Hand-over after the visit. The customer is a small firm that builds test rigs to order, each for a different laboratory. It needs a seven-axis angular vibration platform for testing gyros, optical heads and stabilised mounts. The platform sets the specimen's place and attitude slowly in six directions. A table on top adds a quick, small rotation about its upright axis. They expect about 20 a year.

What they need:
- Payload: 100 kg, with up to 2.5 kg m² about the upright axis. A load of 1,000 N at any fixing may sink the table by 0.1 mm at most.
- Slow motion: 200 mm of heave at 250 mm/s. From mid height, 100 mm sideways each way and 10° of roll and pitch each way, one at a time.
- Quick motion: ±2° at 4 Hz with the full payload, for hours. It must reverse without backlash, because the sensors would see the knock.
- If power fails, the platform stays where it is.
- It stands in a floor bay 1.7 m square, with the ends of its cables inside the bay. At its lowest, the table top is no more than 1.25 m above the floor. Total mass is at most 650 kg.
- Rated power is 5.5 kW, with 220 V servo drives. Drives and controller sit in the firm's own cabinet. The firm also supplies a fence whose gate stops the machine.
- Existing fixtures, up to 550 mm square, use M6 screws 153 mm out from the centre, at 0 and ±76 mm across, repeated every quarter turn.
- The rooms are indoors, with fine dust.
- The laboratories do their own repairs with hand tools, so wearing parts should come from catalogues.

They aim at EUR 35,000 for parts and assembly, without the cabinet. Orders come singly, so they won't pay for tooling that needs long runs. Processes and suppliers are up to us.

**Design reasoning**

**What the numbers ask for**

I estimate 350 kg above the legs, payload included. The quick axis must reach 2° × (2π × 4)² = 1,260°/s², or 22 rad/s². Its own moving parts come to about 2.5 kg m² (table 0.9, ribs 0.5, the rest estimated). With the payload that makes 5 kg m² × 22 = 110 N m at the peak, or 78 N m rms.

**Six slow directions without a tower**

| Choice | Alternative | Why it loses |
|---|---|---|
| Six legs between base and deck | Stacked slides and cradles | Two slides at 120 mm, a lift at 400 and three rotations at 150 make about 1,090 mm. The 253 mm quick stage brings that to 1,343, over the 1,250 limit |
| Motor beside each leg, on a belt | Motor in line | The leg grows by 157 mm and the table rises by 190, to 1,293. Wider feet win that back only with a base about 1,650 wide and no height to spare |
| Separate quick stage | Quick yaw from the legs | Every reversal passes through the play of six screws and their belts |
| Two voice coils | Geared servo, or ring torque motor | Gears have backlash. A ring motor pays for a full circle of magnets to swing 4° |
| Welded base | Casting | Twenty a year don't repay a large pattern |

The cost aim settles the last row and rules out the ring motor.

**Legs that fold under the deck**

The joints of a leg are 693 mm apart when it is drawn in and 893 mm when it is out. Their horizontal distance is 432 mm, so the height between them grows from 542 to 782 mm, which gives 240 mm of heave. Moving 100 mm sideways from mid height takes at most 59 mm of a leg's 100 mm each way. Tilting by 10° about the middle of the upper joints takes less than 60 mm.

In the lowest pose a leg carries 350 × 9.81 / 6 / 0.78 = 730 N. A 750 W motor gives 2.39 N m. On a 5 mm lead at 85% that is 2.39 × 2π × 0.85 / 0.005 = 2,550 N, and I rate the leg at 2,500 N. The peak is 7,500 N. A 400 W motor would carry the static load, but an off-centre payload loads the legs unevenly and the power limit allows 750 W in a leg, though not in all six at once. At 3,000 rpm the leg moves at 250 mm/s, and the deck heaves at 285 mm/s or more.

The weight drives a screw back with only 730 × 0.005 / 2π = 0.6 N m, so each motor has a spring-applied brake.

The belt pulls 377 N at the motor's peak. It is 25 mm wide and rated at about 450 N. The barrel is a 75 mm square bar with a 63 mm bore, which leaves 6 mm of wall for the threads of grease nipple and breather. The 40 mm rod runs in a bronze bush and is free to twist, which is the leg's fifth passive freedom. Rubber-like buffers begin 5 mm beyond each end of the stroke.

**Joints sized for the motor's peak**

A long cross shaft turns in the bracket, and a fork turns on a pin through the shaft's middle. At 7.5 kN the 28 mm neck sees 3,750 N × 77.5 mm / 2,155 mm³ = 135 MPa, so the shaft is 42CrMo4. Each tapered bearing on the pin takes 3.75 kN against a static rating of 18.6 kN.

With a level lower shaft, the leg in its lowest pose would lie 33° off square to it. A wedge tilts the bracket by 24° and reduces that to about 10°. The upper joints are nearly square already. One bracket shape therefore serves all six places, which helps the cost.

**A quick yaw without a knock**

Two coils of 300 N push and pull 192 mm from the axis, giving 2 × 300 × 0.192 = 115 N m rated and 346 N m peak. As a pair they put no side force on the bearing. The bearing is a preloaded crossed roller ring, and an absolute ring encoder reads the angle.

The table sits on two ribs and a pocketed carrier 64 mm deep. I estimate that 1,000 N at the outer fixings bends the carrier by 0.06 mm.

Bumpers engage from 2.1°. A runaway at peak force should end near 3.2°, and a coil would touch its magnet at about 4°. The coils shed 300 W. Two fans move 120 m³/h through filters, which warms the air by about 8 K. The air leaves round the table and keeps dust out.

**Base, deck and box**

The base is a triangle of 120 × 60 × 4 tube on an 8 mm floor plate. Its three pads are faced and reamed from one zero after welding, so weld distortion doesn't reach the joints.

The deck is 28 mm aluminium and weighs 76 kg. Steel of equal stiffness would be 19 mm thick and 76 kg heavier, which would take the machine past 650 kg.

**What each family is made from**

| Pieces | Material | Process and what it asks of the shape |
|---|---|---|
| Floor plate, feet, corner boxes, pads, gland plate | S235 | Laser, weld; vents in webs and pads; pads and gland plate also milled |
| Beams, box frame | S235 tube and angle | Saw, weld |
| Wedges, brackets, bracket ribs, keepers | S235 | Mill; keepers open the seats from above |
| Caps, forks, stubs, rod ends, pin spacers | C45 | Turn; mill where flats are needed |
| Cross shafts, fork pins | 42CrMo4 | Turn, mill, grind |
| Rods | C45 tube | Hone, turn, grind, hard-chrome |
| Barrels | 6061-T6 | Saw from bar, bore, hone, mill; plain faces, with two slots for the switches |
| Belt cases and covers, rear blocks, front caps, seal glands, pistons | 6061-T6 | Mill or turn |
| Deck, stage plate, table and ribs, carrier, arms, stands, posts, perch | 6061-T6 | Mill from plate or bar |
| Spindle, bearing housing | 6061-T6 | Turn |
| Panels, cover, case lids | 5052-H32 | Laser |
| Shims; nut bars, loop brackets | DC01; S235 | Laser; loop brackets bent once |
| Screw steadies; grease collars | Acetal; phenolic laminate | Turn |
| Encoder shroud; junction board | PA12; FR4 | Nylon powder print; etched board |

None of the milled or turned pieces needs a mould or pattern. Where two dowels locate a piece, one sits in a reamed hole and the other in a slot, so their spacing isn't critical.

Motors, ball screws, belts, bearings, bushes, seals, buffers, coils, encoder, switches, fans and plugs are bought.

**Cables past moving legs**

Two conduits, 52 and 25 mm, enter at the front beam, one for power and one for signals. The stage's two cables climb one leg and cross to the deck in 950 mm of free conduit, gripped at both ends. I estimate its tightest bend at 110 mm radius, to be tested.

**Assembly and repair**

1. Weld and stress-relieve the base, machine its pads, then fit wedges and lower brackets.
2. Build each leg complete and lower it into its open seats. Close these with keepers, shims and caps.
3. Set the deck on three jacks and run the legs out into its brackets.
4. Build and wire the quick stage on trestles, check the coil gaps, then close the box and lift the stage on by three eyes.

To change a belt, the deck goes on its jacks and the leg's tail stub and cover come off. The thrust bearings stay clamped.

**Check against the brief**

| Target | Verdict |
|---|---|
| 100 kg payload | Met on leg force with the load centred and the deck level: 730 N against 2,500 N; off-centre and tilted loads to be tested |
| 0.1 mm sag at 1,000 N | Not shown: 0.06 mm is estimated for the carrier alone. The sag of table, bearing, deck and legs must be worked out before release, then measured; if it passes 0.04 mm, carrier or deck must be made deeper |
| 200 mm heave at 250 mm/s | Met: 240 mm, at least 285 mm/s |
| ±100 mm sideways, ±10° tilt | Met: under 60 mm of leg travel out of 100 |
| ±2° at 4 Hz for hours | Torque met: 78 N m rms against 115; winding temperature to be tested |
| No backlash | Met in the quick axis by direct drive and preloaded bearing. The legs take its reaction; whether they stay free of knocks is to be tested |
| Holds without power | Missed. Legs have brakes; holding to be tested. They act through the belts, so a broken belt frees its leg. The quick table has no brake and can drift between its bumpers. Each ball screw needs a spring-applied brake of its own, dropped also by a belt-break switch; this may raise the table, which has 147 mm to spare. Another, free of play so that it can't knock at each reversal, must hold the table, also against pinching with the gate open; its torque is to be worked out, and its wires need a larger plug, as both on the stage are full |
| 1.7 m bay | Met: 1,513 × about 1,470 mm with cable ends |
| Table top at 1.25 m or less | Met as drawn: 1,103 mm; to be worked out again with the screw brakes |
| 650 kg | Not shown yet: by the drawn volumes, base and wedges 187, brackets 97, legs 120, deck and stage 206 make about 610. That leaves 40 for the new brakes; to be added up again with them, then weighed |
| 220 V, 5.5 kW | Met with a cap in the controller. The ratings of motors and coils alone, 6 × 750 W + 2 × 500 W, would take all 5.5 kW and leave nothing for the motors' losses or for brakes, fans and sensors, about 90 W before the new brakes. The controller therefore holds the combined input of the six leg drives to 4,000 W: 4,000 + 2 × 500 + 90 = 5,090 W, which leaves 410 W for the new brakes. Full-speed heave needs 6 × 730 × 0.25 / 0.85 = 1,290 W at the motors |
| 550 mm fixtures, M6 pattern | Met: 612 mm table with that pattern |
| Dust | Filtered air and seals; to be tested |
| Hand-tool repair, catalogue parts | Catalogue parts: met for bearings, belts, seals and motors, missed for screw steadies, grease collars and ball screws, whose ends are machined to order. Hand tools: met with the three jacks, hand puller and hand press that come with each machine, since a belt change needs jacks, and pressed-in bearings and bushes need a puller or press. No puller can grip the outer rings of the pin bearings, so the forks have two M4 holes behind each ring. Two M4 × 20 screws, which also come with the machine, push it out. New pin bearings need their preload set afresh, and the spacers that set it are faced to suit on a lathe. The machine therefore also comes with 24 spacers 0.5 mm short, two for each fork, and with shims to go between them and the cross shaft, chosen to take out all end play. Question to the firm: will it stock steadies, collars and machined ball screws for the laboratories? |
| No long-run tooling | Met: the barrels are bored from bar. An extruded section of their own would need a die, for 40 m a year, and the wall of a stock cylinder profile may be too thin for the threads of grease nipple and breather |
| EUR 35,000 | Not costed, which must be done from suppliers' prices before release; served by the welded base, common bracket, voice coils and catalogue leg parts |

Weak spots that stay open:
- The spindle bearing only rocks, so it needs flushing with grease every 50 hours. An endurance run must show that this prevents fretting.
- The gap between the ends of the table's ribs and the cover is 16 mm at rest and closes to about 7 mm at the ribs' corners. It can pinch a finger, so the shaker depends on the fence and, with the gate open, on the table brake that is still to be added.
- The stiffness of the legs and deck under vibration isn't worked out. That has to be done before the deck and joints are released.

**Six legs that still hang on their belts**

The model that follows doesn't have the brakes on screws and table, nor the larger plug, and they hold up its release, as do the open sums of sag, stiffness, mass and cost. The firm's answer on steadies, collars and ball screws is needed before delivery.

design.py (build123d, millimetres) builds the pieces and their assembly, and ends with product, the parts list, where each made piece names the folder of its shop programs. Its other words: bodies: what moves as one, the first standing still; joins: how the copies of a body hold; joints: a tree, each at 0 in the pose drawn; stops: copies that meet at the end of a range; loops: pins that close a linkage; couples: gears, screws, belts and cables; cables: drawn only; order: each copy with the way it comes from, and how far; show: about six seconds of the product at work; carries: the load of its use; yearly: how many are made in a year; spec: the ratings, loads, sizes and flows of such a product; drives: what moves each axis; tools: tool points with their payload. Part 1 of 4:

FILE: design.py
"""Seven-axis angular vibration platform: an electric hexapod that carries a voice-coil yaw shaker."""

from collections import defaultdict, namedtuple
from functools import cache
from math import cos, radians, sin, tan

from build123d import *


# ---------------------------------------------------------------- standards
PITCH = {3: 0.5, 4: 0.7, 5: 0.8, 6: 1, 8: 1.25, 10: 1.5, 12: 1.75}
CORE = {3: 2.5, 4: 3.3, 5: 4.2, 6: 5, 8: 6.8, 10: 8.5, 12: 10.2}
CLEAR = {3: 3.4, 4: 4.5, 5: 5.5, 6: 6.6, 8: 9, 10: 11, 12: 13.5}
COUNTERBORE = {4: 8, 5: 10, 6: 11, 8: 14, 10: 18, 12: 20}
CAP_HEAD = {3: (5.5, 2.5), 4: (7, 3), 5: (8.5, 4), 6: (10, 5), 8: (13, 6), 10: (16, 8), 12: (18, 10)}  # ISO 4762: head, key
WASHER_D, WASHER_BORE, WASHER_T, CAPTIVE_WASHER = 16, 8.4, 1.6, {5: 15, 6: 11, 8: 16}  # ISO 7089 M8; ISO 10644
CLINCH_HOLE, STUD_D, STUD_L, UNEF = 4.2, 6, 16, 1.41  # self-clinching M3 nut and M6 stud; pitch of MIL-DTL-5015 couplings
FINE, RELIEF_W, RELIEF_CUT = 1.5, 3, 2.3  # fine threads and their DIN 76 reliefs
SLIP, TIGHT, LEAD_IN, DRILL_POINT = 0.04, 0.025, 0.5, 140  # play of pilots; N7 bearing seats; chamfer of seats; angle of the drills
PEG_SLOT_L, PEG_SLOT_W = 10, 8 + SLIP  # of two dowels, one locates in a reamed hole and the other only clocks, in a slot that points at the first
Bearing = namedtuple("Bearing", "d D w")
CAP_BEARING, THRUST_BEARING = Bearing(20, 42, 12), Bearing(15, 47, 15)  # 7004 and 15TAC47
PIN_BEARING, CONE_W, CUP_W, CUP_TRACK = Bearing(17, 40, 13.25), 12, 11, (31.5, 36.5)  # 30203: 18.6 kN static, against 3.75 at a leg's peak
SPINDLE_BEARING, INNER_PCD, ROLLER_PCD, OUTER_PCD = Bearing(115, 240, 28), 139, 178, 217  # crossed roller ring RU178, preloaded by its maker
SHIM_T = 0.5  # shims are chosen at assembly to take out all end play; the middle thickness is drawn
UP, DOWN, RIGHT, LEFT, BACK, FRONT = (0, 0, 1), (0, 0, -1), (1, 0, 0), (-1, 0, 0), (0, 1, 0), (0, -1, 0)
HALVES, THIRDS, QUARTERS, TWELFTHS = (0, 180), (0, 120, 240), (0, 90, 180, 270), range(0, 360, 30)

# ---------------------------------------------------------------- base
FOOT_W, FOOT_T, FLOOR_T = 220, 10, 8
FLOOR_OUT, FLOOR_IN, FLOOR_TIP, FLOOR_NOOK = 510, 342, 800, 492  # from the middle: along the beams, then at the corners
ANCHOR_D, ANCHOR_X, ANCHOR_R, EYE_R, FOOT_TIP, FOOT_HEEL = 12, 97, 783, 784, 797, 458
BEAM_W, BEAM_H, BEAM_WALL, BEAM_EDGE, BEAM_R, BEAM_MITRE = 120, 60, 4, 8, 423, 60
CORNER_W, CORNER_T, VENT_D = 240, 10, 12
CORNER_R = (BEAM_R - CORNER_W / 2 * cos(radians(30))) / sin(radians(30))
BEAM_HALF = (BEAM_R * cos(radians(30)) - CORNER_W / 2) / sin(radians(30))
PAD_W, PAD_T = 230, 15  # the three pads are faced and reamed from one zero, after welding
PAD_VENT_D = 20  # boxes and beams breathe through the pads in welding and stress relief; the wedges cover these vents
FLOOR_Z = FOOT_T + FLOOR_T
BEAM_Z = FLOOR_Z + BEAM_H
PAD_Z = BEAM_Z + PAD_T
WEDGE_W, WEDGE_L, WEDGE_TIP, WEDGE_ANGLE, WEDGE_R = 216, 225, 4, 24, 527
WEDGE_H = WEDGE_TIP + WEDGE_L * tan(radians(WEDGE_ANGLE))
WEDGE_SEAT = 125  # up the slope to the middle of the bracket
WEDGE_SCREW_X, WEDGE_SCREWS = 60, ((45, 10), (185, 50))  # from the tip, and height of the head's seat
WEDGE_PEG_X, WEDGE_PEG_Y = 85, 115
ENTRY_W, ENTRY_H, ENTRY_T, ENTRY_X, ENTRY_Y, ENTRY_AXIS = 140, 64, 15, -5, -452, 36
ENTRY_WEB = 4  # what a gland clamps; the channel behind keeps its nut from turning
Conduit = namedtuple("Conduit", "x thread nut flats d bore rib radius angle roll screws")
POWER_CONDUIT = Conduit(27, 50, 64, 57, 52, 42, 7, 260, 30, 0, 6)
SIGNAL_CONDUIT = Conduit(-40, 25, 38, 30, 25, 19, 5, 150, 62, 56, 0)
GLAND_L, GLAND_GRIP, GLAND_THREAD, GLAND_NUT_T = 24, 12, 10, 5
GRIP_SCREW_D, GRIP_SCREW_Z, GRIP_SCREW_TURN = 4, 18, 15  # heads round the thick conduit's gland
CONNECTOR_L, CONNECTOR_WALL = 45, 4
BASE_EARTH, STAGE_EARTH, STRAP_EARTH, CARRIER_EARTH = (30, -352), (-215, 290), (-215, 250), (-195, 150)
RAIL_STUD_X, PANEL_STUD, BOX_EARTHS = -300, (-300, 80), ((-255, 290), (-255, 250))  # the box's frame and rear panel each have an earth wire
BASE_EYE, SWIVEL_H, STAGE_EYE = (47, 25, 15), 9, (36, 20, 13)  # ring outside and inside, and shank: a swivel eye M10, and DIN 580 M8
LUG_L, LUG_D, LUG_T = 20, 6, 1

# ---------------------------------------------------------------- universal joints
BRACKET_W, BRACKET_L, BRACKET_H, BRACKET_FLOOR, CHEEK_T = 210, 232, 105, 14, 30
SHAFT_X, SHAFT_Z, SEAT_D = 66, 69, 50
SHOULDER_Z, RIB_T, KEEPER_GAP, KEEPER_BEVEL, KEEPER_SCREW_X = 85, 16, 0.3, 15, 20
RIB_SCREW_Z, FLOOR_SCREW_X, FLOOR_SCREW_Y, DOWEL_Y = (38, 63), 95, (42, 76), 60
CHEEK_IN, CHEEK_OUT = BRACKET_L / 2 - CHEEK_T, BRACKET_L / 2
RIB_L = 2 * CHEEK_IN - SLIP  # faced to suit its bracket: it slides in between the cheeks, and its screws hardly bend them
CAP_W, CAP_T, CAP_CORNER, CAP_PITCH, CAP_H, CAP_BLANK = 64, 6, 6, 50, 23, 84
CAP_STOP, CAP_ROOM, CAP_RELIEF, SEAL_W = 15, 18, 36, 7
NECK_D, HUB_D, HUB_HALF, TAPER_HALF, HUB_W, HUB_H = 28, 58, 28, 48, 38, 50
NECK_HALF = CHEEK_OUT + SHIM_T + CAP_STOP - CAP_BEARING.w
JOURNAL_D = CAP_BEARING.d - 0.01  # g5: a cap slides off with its bearing, and the shim under its flange is changed from outside
SHAFT_HALF = NECK_HALF + CAP_BEARING.w
FORK_D, FORK_W, FORK_T, FORK_TIP, FORK_BEVEL = 84, 74, 56, 33, 16
FORK_SHOULDER, FORK_TOP, FORK_TOP_D, FORK_GAP, FORK_THROAT, FORK_ROOT = 48, 62, 44, 40, 46, 11
FORK_PILOT, FORK_PILOT_H, FORK_SEAT, FORK_DOWEL_R, EAR_HOLE, PUSH_R = 22, 5, 52, 15.5, 30, 17.7
PIN_D, PIN_HEAD_D, PIN_HEAD_T, PIN_FLATS, PIN_END = PIN_BEARING.d, 24, 5, 21, 45  # ground h5: a push fit in the cones and the shaft's eye
TAB_W, TAB_T, TAB_R, TAB_RING, TAB_TIPS, PIN_CENTRE = 4, 1, 7, 24, 32, 3  # DIN 5406 MB3; centre hole
SPACER_D, SPACER_NOSE, SPACER_NOSE_L = EAR_HOLE - 0.6, 23, 2  # its rim is a gap seal in the ear
SPACER_L = FORK_W / 2 - CONE_W - HUB_W / 2  # faced to suit: it sets the preload, and comes out through the cup; spares are 0.5 short, with shims against the hub

# ---------------------------------------------------------------- legs; heights run from the centre of the lower joint
LEG_L, STROKE, SPARE, SCREW_LEAD = 693, 200, 5, 5
BARREL_W, BARREL_BORE, BARREL_EDGE, TIE = 75, 63, 5, 29
SLOT_X, SLOT_W = 17, 5
SLOT_ROOM, SLOT_DEPTH, SLOT_LIP = 6.5, 5, 1.5  # T-slot for cylinder switches
TAIL_D, TAIL_Z, TAIL_BLANK, TAIL_PILOT, TAIL_PILOT_H = 40, 100, 100, 30, 3
COVER_Z, CASE_Z, BLOCK_Z, BARREL_Z, HEAD_Z, GLAND_Z, NOSE_Z = 110, 118, 160, 183, 520, 543, 555
COVER_T, CASE_H, BLOCK_H = CASE_Z - COVER_Z, BLOCK_Z - CASE_Z, BARREL_Z - BLOCK_Z
BARREL_L, HEAD_H, GLAND_H = HEAD_Z - BARREL_Z, GLAND_Z - HEAD_Z, NOSE_Z - GLAND_Z
NIPPLE_Z, BREATHER_Z = 222, 494
SWITCH_L, SWITCH_PAST = 26, 6  # a limit switch's middle lies so far past its end of the stroke: it trips between that end and the buffer
CASE_W, CASE_OUT, CASE_IN, CASE_EDGE, MOTOR_Y = 82, 39, -138, 1.5, -90
POCKET_W, POCKET_END, POCKET_H, NUT_HOLE, PULLEY_HOLE = 46, 26, 34, 38, 48
BELT_ROOM = 54  # lets the belt over the screw pulley's flange
PISTON_AIR_D, PISTON_AIR_X, ROD_AIR_D, ROD_AIR_Z = 5, 24, 4, 5
LOOP_Z, LOOP_AT, LOOP_TURN, LOOP_AXIS = 396, (8, 241), 210, 28  # brackets of the stage's conduit, on barrel 6 and under the deck
LOOP_T, LOOP_BEND, LOOP_W, LOOP_H, LOOP_BAR, LOOP_BOLT = 3, 3, 44, 50, (100, 24), (41, -38)
U_BOLT_D, U_BOLT_BEND, U_BOLT_TIP = 6, 7, 14
BEARING_SINK, MOTOR_SINK, TENSION = 3, 3.5, 1.5  # the motor slides so far each way
JACK_X, JACK_Z, JACK_L, JACK_FLATS, JACK_HEAD, JACK_NUT_T = 15, 173, 20, 8, 3.5, 2.5  # two locked M5 bolts push it off the rear block, and stop it against the belt's pull
CASE_SCREW, CASE_SUNK, TIE_SUNK = (31.5, 15), 7, 9  # the case has screws of its own, which keep the thrust bearings clamped while its cover is off
BAR_W, BAR_L, BAR_T, BAR_SINK, BAR_HOLE = 12, 78, 8, 8.5, 9.5  # its screws go through wide holes into two sliding nut bars
WINDOW_W, WINDOW_H, WINDOW_Z, WINDOW_R = 36, 25, 19, 5
RECESS_L, RECESS_H, RECESS_Y, RECESS_Z, RECESS_DEPTH = 56, 16, -35, 18, 3
LID_T, LID_X, LID_Z, COVER_SCREW_X, COVER_SCREW_Y = 2, 37, (114, 155), 16, -128
BLOCK_BLANK, BLOCK_SPIGOT, HEAD_SPIGOT, BLOCK_HOLE = 105, 12, 21, 22
ORING_ID, ORING_CORD, ORING_ROOT, ORING_W, ORING_AT = 58, 2.5, 59, 3.3, 6
ROD_D, ROD_BORE, ROD_FOOT, ROD_MOUTH, ROD_THREAD_L, END_THREAD_L = 40, 27.5, 36, 30, 18, 33
ROD_GROUND = ROD_D - 0.07  # 15 microns of chrome bring it to f7
SLEEVE_D, SLEEVE_L, STUB_TAP = 43, 41, 28
SPANNER, SPANNER_W, SPANNER_LAND, ROD_CLOCK = 36, 14, 3, 45  # flats on rod and rod end: 100 N m preloads their thread to 16 kN
BUSH_D, BUSH_L, BUSH_LIP, LIP_D, BUSH_PRESS, RUNNING = 46, 40, 2, 42, 0.04, 0.08  # ISO 2795
BUSH_BORE = ROD_D + 0.01  # H7 once pressed in: 0.025 to 0.075 of play on the chromed rod
GLAND_D, GLAND_EAR, GLAND_BLEND, GLAND_SCREW_Y, GLAND_PILOT_H, GLAND_HOLE = 56, 7, 7, 30.5, 2, 41
WIPER_D, WIPER_W, WIPER_LIP_D, WIPER_LIP, WIPER_H, WIPER_GRIP = 48, 5, 43, 2, 8, 0.3  # closed groove ISO 6195-C
WIPER_Z = GLAND_H - WIPER_LIP - WIPER_W
SCREW_D, SCREW_END, SCREW_FOOT_Z, SCREW_TOP_Z, SCREW_TIP_TAP = 20, 12, 120, 480, 12
NUT_Z, NUT_D, NUT_L, NUT_FLANGE, NUT_FLANGE_T, NUT_FLATS, NUT_PCD = 214, 36, 51, 58, 10, 44, 47  # DIN 69051, 20 x 5
PISTON_D, PISTON_L, GROOVE_D = 62.4, 62, 60
WEAR_AT, WEAR_W, MAGNET_AT, MAGNET_W, MAGNET_ROOT = (8, 47), 10, 28, 5, 56
COLLAR_D, COLLAR_LIP, COLLAR_LIP_D, GREASE_ROOT = 62.85, 5, 56, 60.8  # with the leg drawn in, the collar's groove joins the nipple to the nut's port
GREASE_D, GREASE_ANGLE = 3, 22.5  # the port of DIN 69051
COLLAR_BORE, COLLAR_FLATS, COLLAR_CORE = NUT_FLANGE + SLIP, NUT_FLATS + 0.1, 40
COLLAR_KEY_Y, COLLAR_KEY_W, COLLAR_KEY_Z, COLLAR_KEY_R = 7.5, 9, (1.5, 9.5), 2.5  # four keys lie on the nut's flats and clock the port within 0.3 degrees
STEADY_BEARING, STEADY_PRESS, STEADY_FLOAT = Bearing(12, 21, 5), 0.06, 0.2  # 6801
STEADY_D, STEADY_L, STEADY_RIB, STEADY_STEP, STEADY_Z = 27.2, 15, 19, 15, SCREW_TOP_Z + 1
THRUST_Z, PISTON_Z = BLOCK_Z - BEARING_SINK, NUT_Z + NUT_FLANGE_T
ROD_Z, SLEEVE_Z = PISTON_Z + PISTON_L, LEG_L - FORK_TOP - SLEEVE_L
ROD_L = SLEEVE_Z - ROD_Z
SWITCH_Z = [PISTON_Z + MAGNET_AT + (MAGNET_W - SWITCH_L) / 2 + stroke for stroke in (-SWITCH_PAST, STROKE + SWITCH_PAST)]
LOW_BUFFER_H = NUT_Z - SPARE - BARREL_Z - BLOCK_SPIGOT
HIGH_BUFFER_H = HEAD_Z - HEAD_SPIGOT - (ROD_Z + STROKE + SPARE)
TEETH, PULLEY_D, PULLEY_RIM, PULLEY_ROOT, PULLEY_L, PULLEY_FLANGE = 24, 37.06, 43, 32, 30, 1.5  # HTD 5M
BELT_W = 25  # it bears 450 N; the motor pulls 125 rated and 377 at its peak
MOTOR_W, MOTOR_FLANGE, MOTOR_BODY, MOTOR_L, ENCODER_D = 80, 8, 133, 157, 68
MOTOR_SEAMS, MOTOR_RIBS, NAMEPLATE, NAMEPLATE_Z, CAP_LUG_R, CAP_LUG_D, CAP_LUG_H = (20, 105), (37, 45, 53), (40, 22), 57, 36, 7, 5
MOTOR_PILOT, MOTOR_PCD, MOTOR_SHAFT, MOTOR_SHAFT_L = 70, 90, 19, 35  # 80 mm servo flange
MOTOR_EARTH, MOTOR_EARTH_D = (-8, 13), 7  # a screw head on the end shield, below the nameplate
POWER_SOCKET_Z, SIGNAL_SOCKET_Z, SOCKET_H = 80, 140, 16
Plug = namedtuple("Plug", "d thread reach tail")
POWER_PLUG, SIGNAL_PLUG, STAGE_PLUG = Plug(37, 31.75, 50, 56), Plug(34, 28.6, 28, 34), Plug(44, 38.1, 56, 60)  # MIL-DTL-5015 shell sizes 20, 18 and 24

# ---------------------------------------------------------------- deck and shaker; heights run from the top of the stage plate
DECK_W, DECK_T, UPPER_R, PLATE_EDGE = 1000, 28, 354, 2
STAGE_W, STAGE_T, STAGE_CORNER, STAGE_SCREW_Y, STAGE_PITCH, STAGE_EYE_Y = 805, 15, 15, 391, 153, 388
STAGE_EYE_X, STAGE_PEG_X = 306, 300  # two rear eyes, so that the stage hangs on three; dowels to the deck
SPARE_TAP_X, SPARE_TAP_Y = (43, 55), -389  # two M4 holes beside the front eye
PROP_R = 330  # threads in the deck for three eye bolts above and three jacks below, while legs are fitted or changed
Inlet = namedtuple("Inlet", "x plug flange pitch hole cable lay")
STAGE_INLETS = {"power": Inlet(-120, STAGE_PLUG, 44.5, 34.9, 3.7, 10, 4), "signal": Inlet(-185, SIGNAL_PLUG, 35, 27, 3.2, 7, -5)}  # MS3102 sockets in the rear panel
INLET_Z, INLET_DEPTH, INLET_T, INLET_PLAY = 110, 14, 3, 0.5
CLAMP_AT, CLAMP_L, CLAMP_W, CLAMP_H, CLAMP_WAY, CLAMP_SCREW = (-140, 410), 56, 24, 15, 6, 20  # under the deck
CLIP_AT, CLIP_W, CLIP_T, CLIP_REACH, COIL_CABLE_D = (70, 295), 12, 1, 10, 7
FAN_W, FAN_T, FAN_PITCH, FAN_BORE, FAN_HUB, FAN_Z, GRILLE_SLOT, GRILLE_PITCH = 120, 38, 105, 116, 50, 100, 6, 10
FILTER_D, FILTER_T, FILTER_MAT, FILTER_WALL, FILTER_MOUTH = 114, 2, 8, 1.5, 110
BOX_W, FRAME_H, SKIN_T, OPENING = 730, 214, 2, 640
ANGLE_W, ANGLE_T, FRAME_SCREW_X, FRAME_SCREW_IN = 30, 4, 120, 18
FRAME_W = BOX_W - 2 * SKIN_T
PANEL_X, PANEL_EDGE, TOP_X, TOP_IN = (217, 346), 17, (240, 340), 12
TABLE_W, TABLE_T, TABLE_Z, SWING = 612, 14, 224, 2
TABLE_RIB_L, TABLE_RIB_W, TABLE_RIB_T, TABLE_RIB_X, TABLE_RIB_PITCH, TABLE_RIB_Y = 608, 124, 18, 200, 31, 291
FEELER_Y = -280  # the accelerometers face each other across the axis: their sum is yaw alone
HUB_SCREW_R, TABLE_SCREW_X, TABLE_SCREW_Y = 21, (38, 114), 192  # screws into the carrier, each quarter turn
FIXING_QUARTER = ((76, 153), (0, 153), (107, 177), (107, 202))  # mirrored, and repeated each quarter turn
FIXING_ROW_X, FIXING_ROW_Y, FIXING_REAR = (153, 214, 246), 108, (21, 232)
FIXING_MIDDLE, FIXING_REAR_Y = (21, 20), (211, 253)
CARRIER_L, CARRIER_W, CARRIER_Z, CARRIER_CORNER, CARRIER_FLOOR, CARRIER_SUNK = 2 * TABLE_RIB_X + TABLE_RIB_W, 444, 160, 100, 10, 24
CELL_W, CELL_AT, CORNER_CELL, CORNER_CELL_AT, CELL_R = 84, 136, (120, 104), (118, 110), 12  # the carrier's pockets
CARRIER_H, RIB_Z = TABLE_Z - CARRIER_Z, TABLE_Z - TABLE_RIB_T
HOUSING_D, HOUSING_BORE, HOUSING_H, HOUSING_RIM, HOUSING_PILOT, HOUSING_PILOT_H, HOUSING_PLAY = 250, 195, 96, 6, 204, 3, 0.1
SPINDLE_NECK, SPINDLE_HEAD, SPINDLE_SPIGOT, HUB_PILOT, HUB_PILOT_H = 160, 196, 10, 60, 4
SPINDLE_Z = HOUSING_H + SPINDLE_BEARING.w
FEED_ANGLE, FEED_Y, FEED_Z = 135, 105, HOUSING_H + SPINDLE_BEARING.w / 2  # a grease line runs from each side panel to a port of the ring
FEED_D, FEED_BORE, FEED_THREAD, FEED_L, FEED_FLATS, FEED_NUT_T = 4, 2.5, 10, 14, 16, 5
RING_D, RING_H, RING_Z, RING_PCD, READER_R, READER_Z = 200, 10, 140, 180, 108, 136
PERCH_X, PERCH_W, PERCH_T, PERCH_TIP, PERCH_SHELF, PERCH_SCREW = -145, 30, 40, -101, 10, 11
SHROUD_WALL, SHROUD_SKIRT, SHROUD_PLAY, SHROUD_GAP = 2, 6, 0.3, 1
SHROUD_EAR, SHROUD_EAR_T, SHROUD_SCREW, SHROUD_SLOT, READER_CABLE_D, READER_CABLE_Z = 154, 3, (-148, 12), 4.5, 4, READER_Z + 9
ARM_Y, ARM_W, ARM_T, ARM_FOOT, ARM_SCREW, ARM_PEG = 192, 50, 64, 60, 15, 22
COIL_Z, COIL_D, COIL_L, COIL_PITCH, COIL_BASE, COIL_TRAVEL, COIL_GAP = 90, 96, 92, 36, 18, 16, 4  # a coil would bottom at 4 degrees
MAGNET_D, MAGNET_L, MAGNET_PITCH, COIL_PILOT, COIL_PILOT_H = 130, 110, 70, 20, 3
COIL_SOCKET, COIL_SOCKET_L, COIL_PLUG_D, COIL_PLUG_L, COIL_PLUG_GRIP = 12, 12, 16, 36, 9  # M12 power connector
COIL_X = -60  # the winding straddles the radius: the swing shifts it 1.3 in its gap, a run into the bumpers 2.5
MAGNET_X, ARM_X = COIL_X + COIL_BASE + COIL_TRAVEL, COIL_X - ARM_W / 2
STAND_T, STAND_W, STAND_H, STAND_SCREW, STAND_PEG = 40, 110, 140, (11, 25), 45
STAND_X = MAGNET_X + MAGNET_L + STAND_T / 2
# Two bumpers work each way, from 2.1 degrees on. A runaway at peak force from the far stop (33 J) ends at 3.2 degrees, with 9 kN on each.
POST_X, POST_T, POST_W, POST_H, POST_NECK, POST_FOOT, POST_TOE, POST_SCREW, POST_PEG = 235, 40, 50, 202, 150, 140, 25, (11, 58), 35
BUMPER_D, BUMPER_H, BUMPER_STUD, BUMPER_GAP, BUMPER_Z, NOTCH_X = 40, 20, 20, 9.5, 182, 202
BOARD_L, BOARD_W, BOARD_T, BOARD_HOLE, BOARD_AT, BOARD_Z = 80, 50, 1.6, (35, 20), (-260, 150), 10

# ---------------------------------------------------------------- holes: where they start, the way that face looks, and their sizes
Holes = namedtuple("Holes", "at out d depth kind through sunk", defaults=("drill", True, None))


def both(*values):
    return sorted({sign * v for v in values for sign in (-1, 1)})


def grid(xs, ys, zs):
    xs, ys, zs = (v if isinstance(v, (list, tuple)) else [v] for v in (xs, ys, zs))
    return [(x, y, z) for z in zs for y in ys for x in xs]


def spun(points, angles):
    return [tuple(Vector(p).rotate(Axis.Z, a)) for a in angles for p in points]


def shifted(points, x=0, y=0, z=0):
    return [(a + x, b + y, c + z) for a, b, c in points]


def tapped(at, out, m, depth, through=False):
    return Holes(at, out, m, depth, "tap", through)


def cleared(at, out, m, depth, sunk=0):
    return Holes(at, out, CLEAR[m], depth, sunk=(COUNTERBORE[m], sunk) if sunk else None)


def reamed(at, out, d, depth, through=False):
    return Holes(at, out, d, depth, "ream", through)


def pilot_of(holes):
    """Size and full depth of the drill that goes ahead of a tap or reamer."""
    if holes.kind == "tap":
        return CORE[holes.d], holes.depth + (0 if holes.through else 2 * PITCH[holes.d])
    if holes.kind == "ream":
        return holes.d - 0.2, holes.depth + (0 if holes.through else 1)
    return holes.d, holes.depth


def drill(*patterns):
    """Cuts these holes in the part that is being built."""
    for holes in patterns:
        d, depth = pilot_of(holes)
        wall = [(holes.d / 2, 0), (holes.d / 2, -holes.depth)]
        if holes.sunk:
            wall[:1] = [(holes.sunk[0] / 2, 0), (holes.sunk[0] / 2, -holes.sunk[1]), (holes.d / 2, -holes.sunk[1])]
        if depth > holes.depth:
            wall += [(d / 2, -holes.depth), (d / 2, -depth)]
        point = 0 if holes.through else d / 2 / tan(radians(DRILL_POINT / 2))
        tool = Solid.revolve(Plane.XZ * Face(Wire.make_polygon([(0, 0), *wall, (0, -depth - point)])), 360, Axis.Z)
        with Locations(*[Plane(p, z_dir=holes.out) for p in holes.at]):
            add(tool, mode=Mode.SUBTRACT)


def peg_hole(pair):
    return pair._replace(at=pair.at[:1])


def peg_slot(pair):
    first, second = map(Vector, pair.at)
    with BuildSketch(Plane(second, x_dir=second - first, z_dir=pair.out)) as outline:
        SlotOverall(PEG_SLOT_L, PEG_SLOT_W)
    return outline.sketch


def hole_and_slot(*pairs):
    """Cuts the seats that slip over these pairs of dowels in the part that is being built."""
    for pair in pairs:
        drill(peg_hole(pair))
        extrude(peg_slot(pair), -pair.depth, mode=Mode.SUBTRACT)


def stepped(*corners):
    """A turned outline from corners (diameter, z), with a chamfer as the third figure; its ends meet a flat face."""
    line = []
    for k, (d, z, *edge) in enumerate(corners):
        if not edge:
            line.append((d, z))
            continue
        here, face = Vector(d / 2, z), Vector(d / 2 - edge[0], z)
        for j in (k - 1, k + 1):
            there = Vector(corners[j][0] / 2, corners[j][1]) if 0 <= j < len(corners) else face
            p = here + (there - here).normalized() * abs(edge[0])
            line.append((round(2 * p.X, 4), round(p.Y, 4)))
    return line


def half_section(outside, inside=None):
    """The face that is revolved about Z: both outlines run from low z to high z."""
    inside = inside or [(0, outside[0][1]), (0, outside[-1][1])]
    with BuildSketch(Plane.XZ) as section:
        Polygon(*[(d / 2, z) for d, z in [*outside, *reversed(inside)]], align=None)
    return section.sketch


def tube(outer, inner, low, high):
    return half_section([(outer, low), (outer, high)], [(inner, low), (inner, high)])


def plate_outline(w, h, radius=0, bevel=0, at=(0, 0)):
    with BuildSketch() as outline:
        with Locations(at):
            Rectangle(w, h)
        if radius:
            fillet(outline.vertices(), radius)
        if bevel:
            chamfer(outline.vertices(), bevel)
    return outline.sketch


def circle_outline(d):
    with BuildSketch() as outline:
        Circle(d / 2)
    return outline.sketch


def hexagon_outline(flats, turn=0):
    with BuildSketch() as outline:
        RegularPolygon(flats / 2, 6, major_radius=False, rotation=turn)
    return outline.sketch


def polygon_outline(points):
    with BuildSketch() as outline:
        Polygon(*points, align=None)
    return outline.sketch


# ================================================================ base
def cut_triangle(side, tip):
    x = (side - tip * sin(radians(30))) / cos(radians(30))
    return polygon_outline([p[:2] for p in spun([(x, tip, 0), (-x, tip, 0)], THIRDS)])


FOOT_ANCHORS = grid(both(ANCHOR_X), ANCHOR_R, FOOT_T)
FLOOR_ANCHORS = Holes(spun(grid(both(ANCHOR_X), ANCHOR_R, FLOOR_T), THIRDS), UP, ANCHOR_D, FLOOR_T)
FOOT_EYE = tapped([(0, EYE_R, FOOT_T)], UP, 10, FOOT_T, through=True)
FLOOR_TAPS = [tapped(spun([(0, EYE_R, FLOOR_T)], THIRDS), UP, 10, FLOOR_T, through=True), tapped([(*BASE_EARTH, FLOOR_T)], UP, 6, FLOOR_T, through=True)]
PAD_TAPS = tapped(grid(both(WEDGE_SCREW_X), [WEDGE_R + y - CORNER_R for y, _ in WEDGE_SCREWS], PAD_T), UP, 10, PAD_T, through=True)
WEDGE_PEGS = reamed(grid(both(WEDGE_PEG_X), WEDGE_PEG_Y, 0), DOWN, 8, 11)
PAD_DOWELS = reamed(shifted(WEDGE_PEGS.at, y=WEDGE_R - CORNER_R, z=PAD_T), UP, 8, 10)


def floor_plate(holes):
    with BuildPart() as part:
        extrude(cut_triangle(FLOOR_OUT, FLOOR_TIP), FLOOR_T, dir=UP)
        extrude(cut_triangle(FLOOR_IN, FLOOR_NOOK), FLOOR_T, dir=UP, mode=Mode.SUBTRACT)
        drill(FLOOR_ANCHORS, *holes)
    return part.part


@cache
def make_floor_plate():
    return floor_plate(FLOOR_TAPS)


@cache
def make_foot():
    with BuildPart() as part:
        extrude(plate_outline(FOOT_W, FOOT_TIP - FOOT_HEEL, radius=2, at=(0, (FOOT_TIP + FOOT_HEEL) / 2)), FOOT_T)
        drill(Holes(FOOT_ANCHORS, UP, ANCHOR_D, FOOT_T), FOOT_EYE)
    return part.part


@cache
def make_beam():
    slant = BEAM_W / 2 * tan(radians(BEAM_MITRE))
    with BuildPart() as part:
        with BuildSketch(Plane.YZ):
            RectangleRounded(BEAM_W, BEAM_H, BEAM_EDGE)
            RectangleRounded(BEAM_W - 2 * BEAM_WALL, BEAM_H - 2 * BEAM_WALL, BEAM_EDGE - BEAM_WALL, mode=Mode.SUBTRACT)
        extrude(amount=BEAM_HALF + slant + 1, both=True)
        for side in (1, -1):
            split(bisect_by=Plane((side * BEAM_HALF, 0, 0), z_dir=(side, tan(radians(BEAM_MITRE)), 0)), keep=Keep.BOTTOM)
    return part.part


@cache
def make_corner_plate():
    with BuildPart() as part:
        extrude(plate_outline(CORNER_W, BEAM_H), CORNER_T)
    return part.part


@cache
def make_corner_web():
    with BuildPart() as part:
        extrude(plate_outline(CORNER_W - 2 * CORNER_T, BEAM_H), CORNER_T)
        Hole(VENT_D / 2)
    return part.part


def pad_outline():
    with BuildSketch() as outline:
        RectangleRounded(PAD_W, PAD_W, 2)
        Circle(PAD_VENT_D / 2, mode=Mode.SUBTRACT)
    return outline.sketch


@cache
def make_pad():
    with BuildPart() as part:
        extrude(pad_outline(), PAD_T)
        drill(PAD_TAPS, PAD_DOWELS)
    return part.part


def entry_outline():
    with BuildSketch() as outline:
        Rectangle(ENTRY_W, ENTRY_H, align=(Align.CENTER, Align.MIN))
        for conduit in (POWER_CONDUIT, SIGNAL_CONDUIT):
            with Locations((conduit.x, ENTRY_AXIS + ENTRY_H / 2)):
                SlotCenterToCenter(ENTRY_H, conduit.thread + 1, rotation=90, mode=Mode.SUBTRACT)
    return outline.sketch


@cache
def make_gland_plate():
    with BuildPart() as part:
        extrude(entry_outline(), ENTRY_T)
        for conduit in (POWER_CONDUIT, SIGNAL_CONDUIT):
            extrude(plate_outline(conduit.flats + 1, ENTRY_H, at=(conduit.x, ENTRY_H / 2)), ENTRY_T - ENTRY_WEB, mode=Mode.SUBTRACT)
    return part.part


SLOPE = Pos(0, 0, WEDGE_TIP) * Rot(WEDGE_ANGLE, 0, 0) * Pos(0, WEDGE_SEAT, 0)  # where the bracket stands on the wedge
BRACKET_FEET = grid(both(FLOOR_SCREW_X), both(*FLOOR_SCREW_Y), 0)
BRACKET_PEGS = grid(0, both(DOWEL_Y), 0)


def point(frame, p):
    return tuple((frame * Pos(*p)).position)


def way(frame, v):
    return tuple(Vector(point(frame, v)) - frame.position)


WEDGE_TAPS = tapped([point(SLOPE, p) for p in BRACKET_FEET], way(SLOPE, UP), 8, 15)
WEDGE_DOWELS = reamed([point(SLOPE, p) for p in BRACKET_PEGS], way(SLOPE, UP), 8, 10)
WEDGE_HOLES = [cleared(grid(both(WEDGE_SCREW_X), y, WEDGE_H), UP, 10, WEDGE_H, sunk=WEDGE_H - seat) for y, seat in WEDGE_SCREWS]


@cache
def make_wedge():
    with BuildPart() as part:
        with BuildSketch(Plane.YZ):
            Polygon((0, 0), (WEDGE_L, 0), (WEDGE_L, WEDGE_H), (0, WEDGE_TIP), align=None)
        extrude(amount=WEDGE_W / 2, both=True)
        drill(WEDGE_TAPS, WEDGE_DOWELS, *WEDGE_HOLES)
        hole_and_slot(WEDGE_PEGS)
    return part.part


# ================================================================ universal joints
BRACKET_HOLES = cleared([(x, y, BRACKET_FLOOR) for x, y, _ in BRACKET_FEET], UP, 8, BRACKET_FLOOR)
BRACKET_DOWELS = reamed(BRACKET_PEGS, DOWN, 8, BRACKET_FLOOR, through=True)
KEEPER_TAPS = tapped(grid(both(KEEPER_SCREW_X), both(CHEEK_OUT - CHEEK_T / 2), SHOULDER_Z), UP, 6, 13)
FLANGE_X = [SHAFT_X - CAP_PITCH / 2, SHAFT_X + CAP_PITCH / 2]
FLANGE_TAPS = [tapped(grid(both(*FLANGE_X), side * CHEEK_OUT, SHAFT_Z - CAP_PITCH / 2), (0, side, 0), 5, CHEEK_T, through=True) for side in (1, -1)]
RIB_HOLES = [cleared(grid(0, side * CHEEK_OUT, RIB_SCREW_Z), (0, side, 0), 8, CHEEK_T, sunk=14) for side in (1, -1)]
SEAT_BORE = stepped((SEAT_D, CHEEK_IN), (SEAT_D, CHEEK_OUT, -LEAD_IN))


@cache
def make_joint_bracket():
    with BuildPart() as part:
        extrude(plate_outline(BRACKET_W, BRACKET_L), SHOULDER_Z)
        extrude(plate_outline(RIB_T, BRACKET_L), BRACKET_H)
        with BuildSketch(Plane.XY.offset(BRACKET_FLOOR)):
            Rectangle(BRACKET_W, 2 * CHEEK_IN)
        extrude(amount=BRACKET_H, mode=Mode.SUBTRACT)
        seat = Solid.revolve(half_section(SEAT_BORE).face(), 360, Axis.Z)
        with Locations(*[Plane((x, 0, SHAFT_Z), z_dir=out) for x in both(SHAFT_X) for out in (BACK, FRONT)]):
            add(seat, mode=Mode.SUBTRACT)
        drill(BRACKET_HOLES, KEEPER_TAPS, *FLANGE_TAPS, *RIB_HOLES)
        hole_and_slot(BRACKET_DOWELS)
    return part.part


RIB_TAPS = [tapped(grid(0, side * RIB_L / 2, [z - BRACKET_FLOOR for z in RIB_SCREW_Z]), (0, side, 0), 8, 17) for side in (1, -1)]


@cache
def make_bracket_rib():
    with BuildPart() as part:
        extrude(plate_outline(RIB_T, RIB_L), SHOULDER_Z - BRACKET_FLOOR)
        drill(*RIB_TAPS)
    return part.part


KEEPER_H = BRACKET_H - SHOULDER_Z
KEEPER_HOLE = cleared([(KEEPER_SCREW_X, 0, KEEPER_H)], UP, 6, KEEPER_H, sunk=10)
KEEPER_FLANGE_TAPS = tapped(grid(FLANGE_X, -CHEEK_T / 2, SHAFT_Z + CAP_PITCH / 2 - SHOULDER_Z), FRONT, 5, CHEEK_T, through=True)


def keeper_outline():
    inner, outer = RIB_T / 2 + KEEPER_GAP, BRACKET_W / 2
    with BuildSketch(Plane.XZ) as outline:
        Polygon((inner, 0), (outer, 0), (outer, 1), (outer - KEEPER_BEVEL, KEEPER_H), (inner, KEEPER_H), align=None)
        with Locations((SHAFT_X, SHAFT_Z - SHOULDER_Z)):
            Circle(SEAT_D / 2 + 0.1, mode=Mode.SUBTRACT)
    return outline.sketch


@cache
def make_keeper():
    with BuildPart() as part:
        extrude(keeper_outline(), CHEEK_T / 2, both=True)
        drill(KEEPER_HOLE, KEEPER_FLANGE_TAPS)
    return part.part


CAP_OUTSIDE = stepped((SEAT_D - SLIP, -CHEEK_T, 1), (SEAT_D - SLIP, 0), (CAP_BLANK, 0), (CAP_BLANK, CAP_T), (SEAT_D, CAP_T), (SEAT_D, CAP_H, 1))
CAP_INSIDE = stepped((CAP_BEARING.D - TIGHT, -CHEEK_T, -LEAD_IN), (CAP_BEARING.D - TIGHT, CAP_STOP), (CAP_RELIEF, CAP_STOP), (CAP_RELIEF, CAP_ROOM))
CAP_HOLES = cleared(grid(both(CAP_PITCH / 2), both(CAP_PITCH / 2), CAP_T), UP, 5, CAP_T)


def cap_outline():
    return plate_outline(CAP_W, CAP_W, bevel=CAP_CORNER)


@cache
def make_bearing_cap():
    with BuildPart() as part:
        revolve(half_section(CAP_OUTSIDE, [*CAP_INSIDE, (0, CAP_ROOM), (0, CAP_H)]), Axis.Z)
        extrude(cap_outline(), CHEEK_T, both=True, mode=Mode.INTERSECT)
        drill(CAP_HOLES)
    return part.part


@cache
def make_cap_shim():
    with BuildPart() as part:
        extrude(cap_outline(), SHIM_T)
        Hole(SEAT_D / 2 + LEAD_IN)
        drill(CAP_HOLES)
    return part.part


def shaft_outline(stock=0):
    half = [(HUB_D, HUB_HALF), (NECK_D, TAPER_HALF), (NECK_D, NECK_HALF, LEAD_IN), (JOURNAL_D + stock, NECK_HALF), (JOURNAL_D + stock, SHAFT_HALF, 1 + stock / 2)]
    return stepped(*[(d, -z, *edge) for d, z, *edge in reversed(half)], *half)


SHAFT_EYE = reamed([(HUB_W / 2, 0, 0)], RIGHT, PIN_BEARING.d, HUB_W, through=True)


@cache
def make_cross_shaft():
    with BuildPart() as part:
        revolve(half_section(shaft_outline()), Axis.Z)
        Box(HUB_W, HUB_H, 2 * SHAFT_HALF, mode=Mode.INTERSECT)
        drill(SHAFT_EYE)
    return part.part


FORK_OUTSIDE = stepped((FORK_D, -FORK_TIP), (FORK_D, FORK_SHOULDER), (FORK_TOP_D, FORK_TOP), (FORK_PILOT - SLIP, FORK_TOP), (FORK_PILOT - SLIP, FORK_TOP + FORK_PILOT_H, LEAD_IN))
FORK_INSIDE = [(COUNTERBORE[12], -FORK_TIP), (COUNTERBORE[12], FORK_SEAT), (CLEAR[12], FORK_SEAT), (CLEAR[12], FORK_TOP + FORK_PILOT_H)]
EAR_SEAT = PIN_BEARING.D - TIGHT
EAR_BORE = stepped((EAR_HOLE, 0), (EAR_HOLE, FORK_W / 2 - PIN_BEARING.w), (EAR_SEAT, FORK_W / 2 - PIN_BEARING.w), (EAR_SEAT, FORK_W / 2, -LEAD_IN))
FORK_DOWEL = reamed([(0, FORK_DOWEL_R, FORK_TOP)], UP, 4, 6)
PUSH_TAPS = [tapped(grid(side * FORK_GAP / 2, both(PUSH_R), 0), (-side, 0, 0), 4, (FORK_W - FORK_GAP) / 2 - PIN_BEARING.w, through=True) for side in (1, -1)]  # screws in them push the cups out; the cups close them


def ear_outline(clear=0):
    side = [(FORK_T / 2 - FORK_BEVEL, -FORK_TIP), (FORK_T / 2, FORK_BEVEL - FORK_TIP), (FORK_T / 2, FORK_TOP + FORK_PILOT_H + clear)]
    return Plane.YZ * polygon_outline([*side, *[(-y, z) for y, z in reversed(side)]])


def slot_outline():
    length = FORK_THROAT + FORK_TIP + FORK_ROOT + 1
    return Plane.XZ * plate_outline(FORK_GAP, length, radius=FORK_ROOT, at=(0, FORK_THROAT - length / 2))


@cache
def make_fork():
    with BuildPart() as part:
        revolve(half_section(FORK_OUTSIDE, FORK_INSIDE), Axis.Z)
        extrude(ear_outline(), FORK_W / 2, both=True, mode=Mode.INTERSECT)
        extrude(slot_outline(), FORK_T, both=True, mode=Mode.SUBTRACT)
        seat = Solid.revolve(half_section(EAR_BORE).face(), 360, Axis.Z)
        with Locations(*[Plane((0, 0, 0), z_dir=out) for out in (RIGHT, LEFT)]):
            add(seat, mode=Mode.SUBTRACT)
        drill(FORK_DOWEL, *PUSH_TAPS)
    return part.part


PIN_OUTSIDE = stepped((PIN_HEAD_D, -FORK_W / 2 - PIN_HEAD_T, 1), (PIN_HEAD_D, -FORK_W / 2), (PIN_D, -FORK_W / 2), (PIN_D, PIN_END, 1))
PIN_THREAD = (FORK_W / 2, PIN_END)
PIN_CENTRE_HOLE = Holes([(0, 0, PIN_END)], UP, PIN_CENTRE, PIN_CENTRE, through=False)
SPACER_OUTSIDE = stepped((SPACER_D, 0, 0.3), (SPACER_D, SPACER_L - SPACER_NOSE_L), (SPACER_NOSE, SPACER_L - SPACER_NOSE_L), (SPACER_NOSE, SPACER_L, 0.3))
SPACER_INSIDE = [(PIN_BEARING.d + 0.1, 0), (PIN_BEARING.d + 0.1, SPACER_L)]


def tab_slot_outline():
    with BuildSketch(Plane((TAB_R - 0.2, 0, PIN_END), x_dir=UP, z_dir=RIGHT)) as outline:
        SlotCenterToCenter(2 * (PIN_END - FORK_W / 2), TAB_W)
    return outline.sketch


@cache
def make_fork_pin():
    with BuildPart() as part:
        revolve(half_section(PIN_OUTSIDE), Axis.Z)
        extrude(hexagon_outline(PIN_FLATS), PIN_END, both=True, mode=Mode.INTERSECT)
        extrude(tab_slot_outline(), TAB_W, mode=Mode.SUBTRACT)
        drill(PIN_CENTRE_HOLE)
    return part.part


@cache
def make_pin_spacer():
    with BuildPart() as part:
        revolve(half_section(SPACER_OUTSIDE, SPACER_INSIDE), Axis.Z)
    return part.part


# ================================================================ legs
def ties(z):
    return grid(both(TIE), both(TIE), z)


def square_outline():
    return plate_outline(BARREL_W, BARREL_W, radius=BARREL_EDGE)


FORK_SOCKET = stepped((FORK_PILOT, 0, -LEAD_IN), (FORK_PILOT, FORK_PILOT_H + 0.5))
STUB_THREAD = tapped([(0, 0, 0)], DOWN, 12, STUB_TAP)
STUB_DOWEL = reamed([(0, FORK_DOWEL_R, 0)], DOWN, 4, 7)
TAIL_L, TAIL_H = TAIL_Z - FORK_TOP, COVER_Z - FORK_TOP
TAIL_OUTSIDE = stepped((TAIL_D, 0, LEAD_IN), (TAIL_D, TAIL_L), (TAIL_BLANK, TAIL_L), (TAIL_BLANK, TAIL_H), (TAIL_PILOT - SLIP, TAIL_H), (TAIL_PILOT - SLIP, TAIL_H + TAIL_PILOT_H, LEAD_IN))
TAIL_HOLES = cleared(ties(TAIL_H), UP, 8, TAIL_H - TAIL_L)


@cache
def make_tail_stub():
    with BuildPart() as part:
        revolve(half_section(TAIL_OUTSIDE), Axis.Z)
        extrude(square_outline(), TAIL_H + TAIL_PILOT_H, mode=Mode.INTERSECT)
        revolve(half_section(FORK_SOCKET), Axis.Z, mode=Mode.SUBTRACT)
        drill(STUB_THREAD, STUB_DOWEL, TAIL_HOLES)
    return part.part


def sleeve_outline(relief=RELIEF_CUT):
    neck = [(ROD_MOUTH - relief, SLEEVE_L), (ROD_MOUTH - relief, SLEEVE_L + RELIEF_W)] if relief else []
    return stepped((SLEEVE_D, 0, LEAD_IN), (SLEEVE_D, SLEEVE_L, LEAD_IN), *neck, (ROD_MOUTH, SLEEVE_L + RELIEF_W * bool(relief)), (ROD_MOUTH, SLEEVE_L + END_THREAD_L, 1.2))


def spanner_flats(shoulder):
    """Cuts two flats just below this height in the part that is being built."""
    with Locations(*grid(both(SPANNER), 0, shoulder - SPANNER_LAND - SPANNER_W / 2)):
        Box(SPANNER, SPANNER, SPANNER_W, mode=Mode.SUBTRACT)


@cache
def make_rod_end():
    with BuildPart() as part:
        revolve(half_section(sleeve_outline()), Axis.Z)
        spanner_flats(SLEEVE_L)
        revolve(half_section(FORK_SOCKET), Axis.Z, mode=Mode.SUBTRACT)
        drill(STUB_THREAD, STUB_DOWEL)
    return part.part


def case_outline():
    return plate_outline(CASE_W, CASE_OUT - CASE_IN, bevel=CASE_EDGE, at=(0, (CASE_OUT + CASE_IN) / 2))


def pocket_outline():
    with BuildSketch() as outline:
        with Locations((0, MOTOR_Y / 2)):
            RectangleRounded(POCKET_W, 2 * POCKET_END - MOTOR_Y, POCKET_W / 2 - 2)
    return outline.sketch


def motor_seat_outline():
    with BuildSketch() as outline:
        with Locations((0, MOTOR_Y)):
            SlotCenterToCenter(2 * TENSION, MOTOR_PILOT + 0.1, rotation=90)
    return outline.sketch


def bar_pocket_outline(side):
    return plate_outline(BAR_W + 1, BAR_L + 2 * TENSION + 1, radius=4.5, at=(side * MOTOR_BOLT, MOTOR_Y))


def window_outline():
    return Plane((0, CASE_OUT, WINDOW_Z), x_dir=LEFT, z_dir=BACK) * plate_outline(WINDOW_W, WINDOW_H, radius=WINDOW_R)


def recess_outline(side):
    with BuildSketch(Plane((side * CASE_W / 2, RECESS_Y, RECESS_Z), x_dir=BACK, z_dir=(side, 0, 0))) as outline:
        SlotOverall(RECESS_L, RECESS_H)
    return outline.sketch


MOTOR_BOLT = MOTOR_PCD / 2 * cos(radians(45))
MOTOR_BOLTS = grid(both(MOTOR_BOLT), both(MOTOR_BOLT), 0)
COVER_HOLES = [cleared(ties(0), DOWN, 8, COVER_T), cleared(grid(both(COVER_SCREW_X), COVER_SCREW_Y, 0), DOWN, 5, COVER_T, sunk=5)]
COVER_TAPS = tapped(grid(both(LID_X), CASE_OUT, LID_Z[0] - COVER_Z), BACK, 3, 6)
CASE_HOLES = cleared(grid(both(CASE_SCREW[0]), both(CASE_SCREW[1]), 0), DOWN, 6, CASE_H, sunk=CASE_SUNK)
CASE_TAIL_TAPS = tapped(ties(0), DOWN, 8, 20)
CASE_MOTOR_HOLES = Holes(shifted(MOTOR_BOLTS, y=MOTOR_Y, z=CASE_H), UP, BAR_HOLE, CASE_H - BAR_SINK)
BAR_TAPS = tapped(grid(0, both(MOTOR_BOLT), BAR_T), UP, 6, BAR_T, through=True)
CASE_COVER_TAPS = tapped(COVER_HOLES[1].at, DOWN, 5, 12)
CASE_LID_TAPS = tapped(grid(both(LID_X), CASE_OUT, LID_Z[1] - CASE_Z), BACK, 3, 6)
CASE_SEAT = BEARING_SINK + SHIM_T

CASE_BORE = stepped((BELT_ROOM, 0), (BELT_ROOM, POCKET_H), (NUT_HOLE, POCKET_H), (NUT_HOLE, CASE_H - CASE_SEAT), (THRUST_BEARING.D, CASE_H - CASE_SEAT), (THRUST_BEARING.D, CASE_H, -LEAD_IN))
LID_HOLES = cleared(grid(both(LID_X), [z - COVER_Z for z in LID_Z], LID_T), UP, 3, LID_T)


@cache
def make_case_cover():
    with BuildPart() as part:
        extrude(case_outline(), COVER_T)
        Hole(TAIL_PILOT / 2)
        drill(*COVER_HOLES, COVER_TAPS)
    return part.part


@cache
def make_belt_case():
    with BuildPart() as part:
        extrude(case_outline(), CASE_H)
        extrude(pocket_outline(), POCKET_H, mode=Mode.SUBTRACT)
        revolve(half_section(CASE_BORE), Axis.Z, mode=Mode.SUBTRACT)
        extrude(Pos(0, 0, CASE_H) * motor_seat_outline(), -MOTOR_SINK, mode=Mode.SUBTRACT)
        with Locations((0, MOTOR_Y, CASE_H)):
            Hole(PULLEY_HOLE / 2, CASE_H - POCKET_H + 1)
        extrude(window_outline(), POCKET_END / 2 - CASE_OUT, mode=Mode.SUBTRACT)
        for side in (1, -1):
            extrude(recess_outline(side), -RECESS_DEPTH, mode=Mode.SUBTRACT)
            extrude(bar_pocket_outline(side), BAR_SINK, mode=Mode.SUBTRACT)
        drill(CASE_HOLES, CASE_TAIL_TAPS, CASE_MOTOR_HOLES, CASE_COVER_TAPS, CASE_LID_TAPS)
    return part.part


@cache
def make_nut_bar():
    with BuildPart() as part:
        extrude(plate_outline(BAR_W, BAR_L, radius=4), BAR_T)
        drill(BAR_TAPS)
    return part.part


def lid_outline():
    return plate_outline(CASE_W, BLOCK_Z - COVER_Z, radius=2, at=(0, (BLOCK_Z - COVER_Z) / 2))


@cache
def make_case_lid():
    with BuildPart() as part:
        extrude(lid_outline(), LID_T)
        drill(LID_HOLES)
    return part.part


SPIGOT_D, THRUST_TOP = BARREL_BORE - 0.1, 2 * THRUST_BEARING.w - BEARING_SINK
BLOCK_OUTSIDE = stepped((BLOCK_BLANK, 0), (BLOCK_BLANK, BLOCK_H), (SPIGOT_D, BLOCK_H), (SPIGOT_D, BLOCK_H + BLOCK_SPIGOT, 1))
BLOCK_INSIDE = stepped((THRUST_BEARING.D - TIGHT, 0, -LEAD_IN), (THRUST_BEARING.D - TIGHT, THRUST_TOP), (NUT_HOLE, THRUST_TOP), (NUT_HOLE, THRUST_TOP + 2), (BLOCK_HOLE, THRUST_TOP + 2), (BLOCK_HOLE, BLOCK_H + BLOCK_SPIGOT))
BLOCK_GROOVE = (BLOCK_H + ORING_AT - ORING_W / 2, BLOCK_H + ORING_AT + ORING_W / 2)
BLOCK_HOLES = cleared(ties(0), DOWN, 8, BLOCK_H, sunk=TIE_SUNK)
BLOCK_TAPS = tapped(CASE_HOLES.at, DOWN, 6, 17)
JACK_TAPS = tapped(grid(both(JACK_X), -BARREL_W / 2, JACK_Z - BLOCK_Z), FRONT, 5, 13.5)


@cache
def make_rear_block():
    with BuildPart() as part:
        revolve(half_section(BLOCK_OUTSIDE, BLOCK_INSIDE), Axis.Z)
        extrude(square_outline(), BLOCK_H + BLOCK_SPIGOT, mode=Mode.INTERSECT)
        revolve(tube(BARREL_BORE, ORING_ROOT, *BLOCK_GROOVE), Axis.Z, mode=Mode.SUBTRACT)
        drill(BLOCK_HOLES, BLOCK_TAPS, JACK_TAPS)
    return part.part


def barrel_section(honing=0):
    """Square bar, bored, with two T-slots for switches milled into the outer face."""
    face = BARREL_W / 2
    with BuildSketch() as section:
        RectangleRounded(BARREL_W, BARREL_W, BARREL_EDGE)
        with Locations(*[(x, face - SLOT_DEPTH) for x in both(SLOT_X)]):
            Rectangle(SLOT_W, SLOT_DEPTH, align=(Align.CENTER, Align.MIN), mode=Mode.SUBTRACT)
            Rectangle(SLOT_ROOM, SLOT_DEPTH - SLOT_LIP, align=(Align.CENTER, Align.MIN), mode=Mode.SUBTRACT)
        Circle(BARREL_BORE / 2 - honing, mode=Mode.SUBTRACT)
    return section.sketch


BARREL_TAPS = [tapped(ties(0), DOWN, 8, 21), tapped(ties(BARREL_L), UP, 8, 21)]
PORT_TAPS = tapped(grid(0, BARREL_W / 2, [NIPPLE_Z - BARREL_Z, BREATHER_Z - BARREL_Z]), BACK, 6, 8, through=True)


@cache
def make_barrel():
    with BuildPart() as part:
        extrude(barrel_section(), BARREL_L)
        chamfer([e for e in part.edges().filter_by(GeomType.CIRCLE) if abs(e.radius - BARREL_BORE / 2) < 0.01], 1)
        drill(*BARREL_TAPS, PORT_TAPS)
    return part.part


HEAD_OUTSIDE = stepped((SPIGOT_D, -HEAD_SPIGOT, 1), (SPIGOT_D, 0), (BLOCK_BLANK, 0), (BLOCK_BLANK, HEAD_H))
HEAD_INSIDE = stepped((LIP_D, -HEAD_SPIGOT), (LIP_D, BUSH_LIP - HEAD_SPIGOT), (BUSH_D, BUSH_LIP - HEAD_SPIGOT), (BUSH_D, HEAD_H, -LEAD_IN))
HEAD_GROOVE = (-ORING_AT - ORING_W / 2, -ORING_AT + ORING_W / 2)
HEAD_HOLES = cleared(ties(HEAD_H), UP, 8, HEAD_H, sunk=TIE_SUNK)
HEAD_TAPS = tapped(grid(0, both(GLAND_SCREW_Y), HEAD_H), UP, 4, 11)


@cache
def make_front_cap():
    with BuildPart() as part:
        revolve(half_section(HEAD_OUTSIDE, HEAD_INSIDE), Axis.Z)
        extrude(square_outline(), HEAD_H, both=True, mode=Mode.INTERSECT)
        revolve(tube(BARREL_BORE, ORING_ROOT, *HEAD_GROOVE), Axis.Z, mode=Mode.SUBTRACT)
        drill(HEAD_HOLES, HEAD_TAPS)
    return part.part


GLAND_BLANK = 2 * (GLAND_SCREW_Y + GLAND_EAR) + 1
GLAND_OUTSIDE = stepped((BUSH_D - SLIP, -GLAND_PILOT_H, LEAD_IN), (BUSH_D - SLIP, 0), (GLAND_BLANK, 0), (GLAND_BLANK, GLAND_H))
GLAND_INSIDE = stepped((GLAND_HOLE, -GLAND_PILOT_H), (GLAND_HOLE, WIPER_Z), (WIPER_LIP_D, WIPER_Z), (WIPER_LIP_D, GLAND_H, -LEAD_IN))
WIPER_GROOVE = (WIPER_Z, WIPER_Z + WIPER_W)
GLAND_HOLES = cleared(grid(0, both(GLAND_SCREW_Y), GLAND_H), UP, 4, GLAND_H, sunk=4)


def gland_outline():
    ring, ear = GLAND_D / 2 + GLAND_BLEND, GLAND_EAR + GLAND_BLEND
    y = (ring**2 - ear**2 + GLAND_SCREW_Y**2) / (2 * GLAND_SCREW_Y)
    x = (ring**2 - y**2) ** 0.5
    with BuildSketch() as outline:
        Polygon((0, 0), (x, y), (0, GLAND_SCREW_Y), (-x, y), align=None)
        Polygon((0, 0), (x, y), (0, GLAND_SCREW_Y), (-x, y), align=None, rotation=180)
        with Locations(*grid(both(x), both(y), 0)):
            Circle(GLAND_BLEND, mode=Mode.SUBTRACT)
        Circle(GLAND_D / 2)
        with Locations(*grid(0, both(GLAND_SCREW_Y), 0)):
            Circle(GLAND_EAR)
    return outline.sketch


@cache
def make_seal_gland():
    with BuildPart() as part:
        revolve(half_section(GLAND_OUTSIDE, GLAND_INSIDE), Axis.Z)
        revolve(tube(WIPER_D, GLAND_HOLE, *WIPER_GROOVE), Axis.Z, mode=Mode.SUBTRACT)
        extrude(gland_outline(), GLAND_H, both=True, mode=Mode.INTERSECT)
        drill(GLAND_HOLES)
    return part.part


ROD_MOUTH_L = END_THREAD_L + 2
ROD_AIR = Holes([(0, ROD_D / 2, ROD_AIR_Z)], BACK, ROD_AIR_D, (ROD_D - ROD_BORE) / 2 + 1)  # vents the bore and takes a hook spanner; it stays behind the bush
ROD_OUTSIDE = stepped((ROD_FOOT, -ROD_THREAD_L, 1.2), (ROD_FOOT, 0), (ROD_GROUND, 0), (ROD_GROUND, ROD_L, 1))
ROD_INSIDE = [(ROD_BORE, -ROD_THREAD_L), (ROD_BORE, ROD_L - ROD_MOUTH_L - RELIEF_W), (ROD_MOUTH + 0.4, ROD_L - ROD_MOUTH_L - RELIEF_W),
              (ROD_MOUTH + 0.4, ROD_L - ROD_MOUTH_L), (ROD_MOUTH, ROD_L - ROD_MOUTH_L), (ROD_MOUTH, ROD_L)]
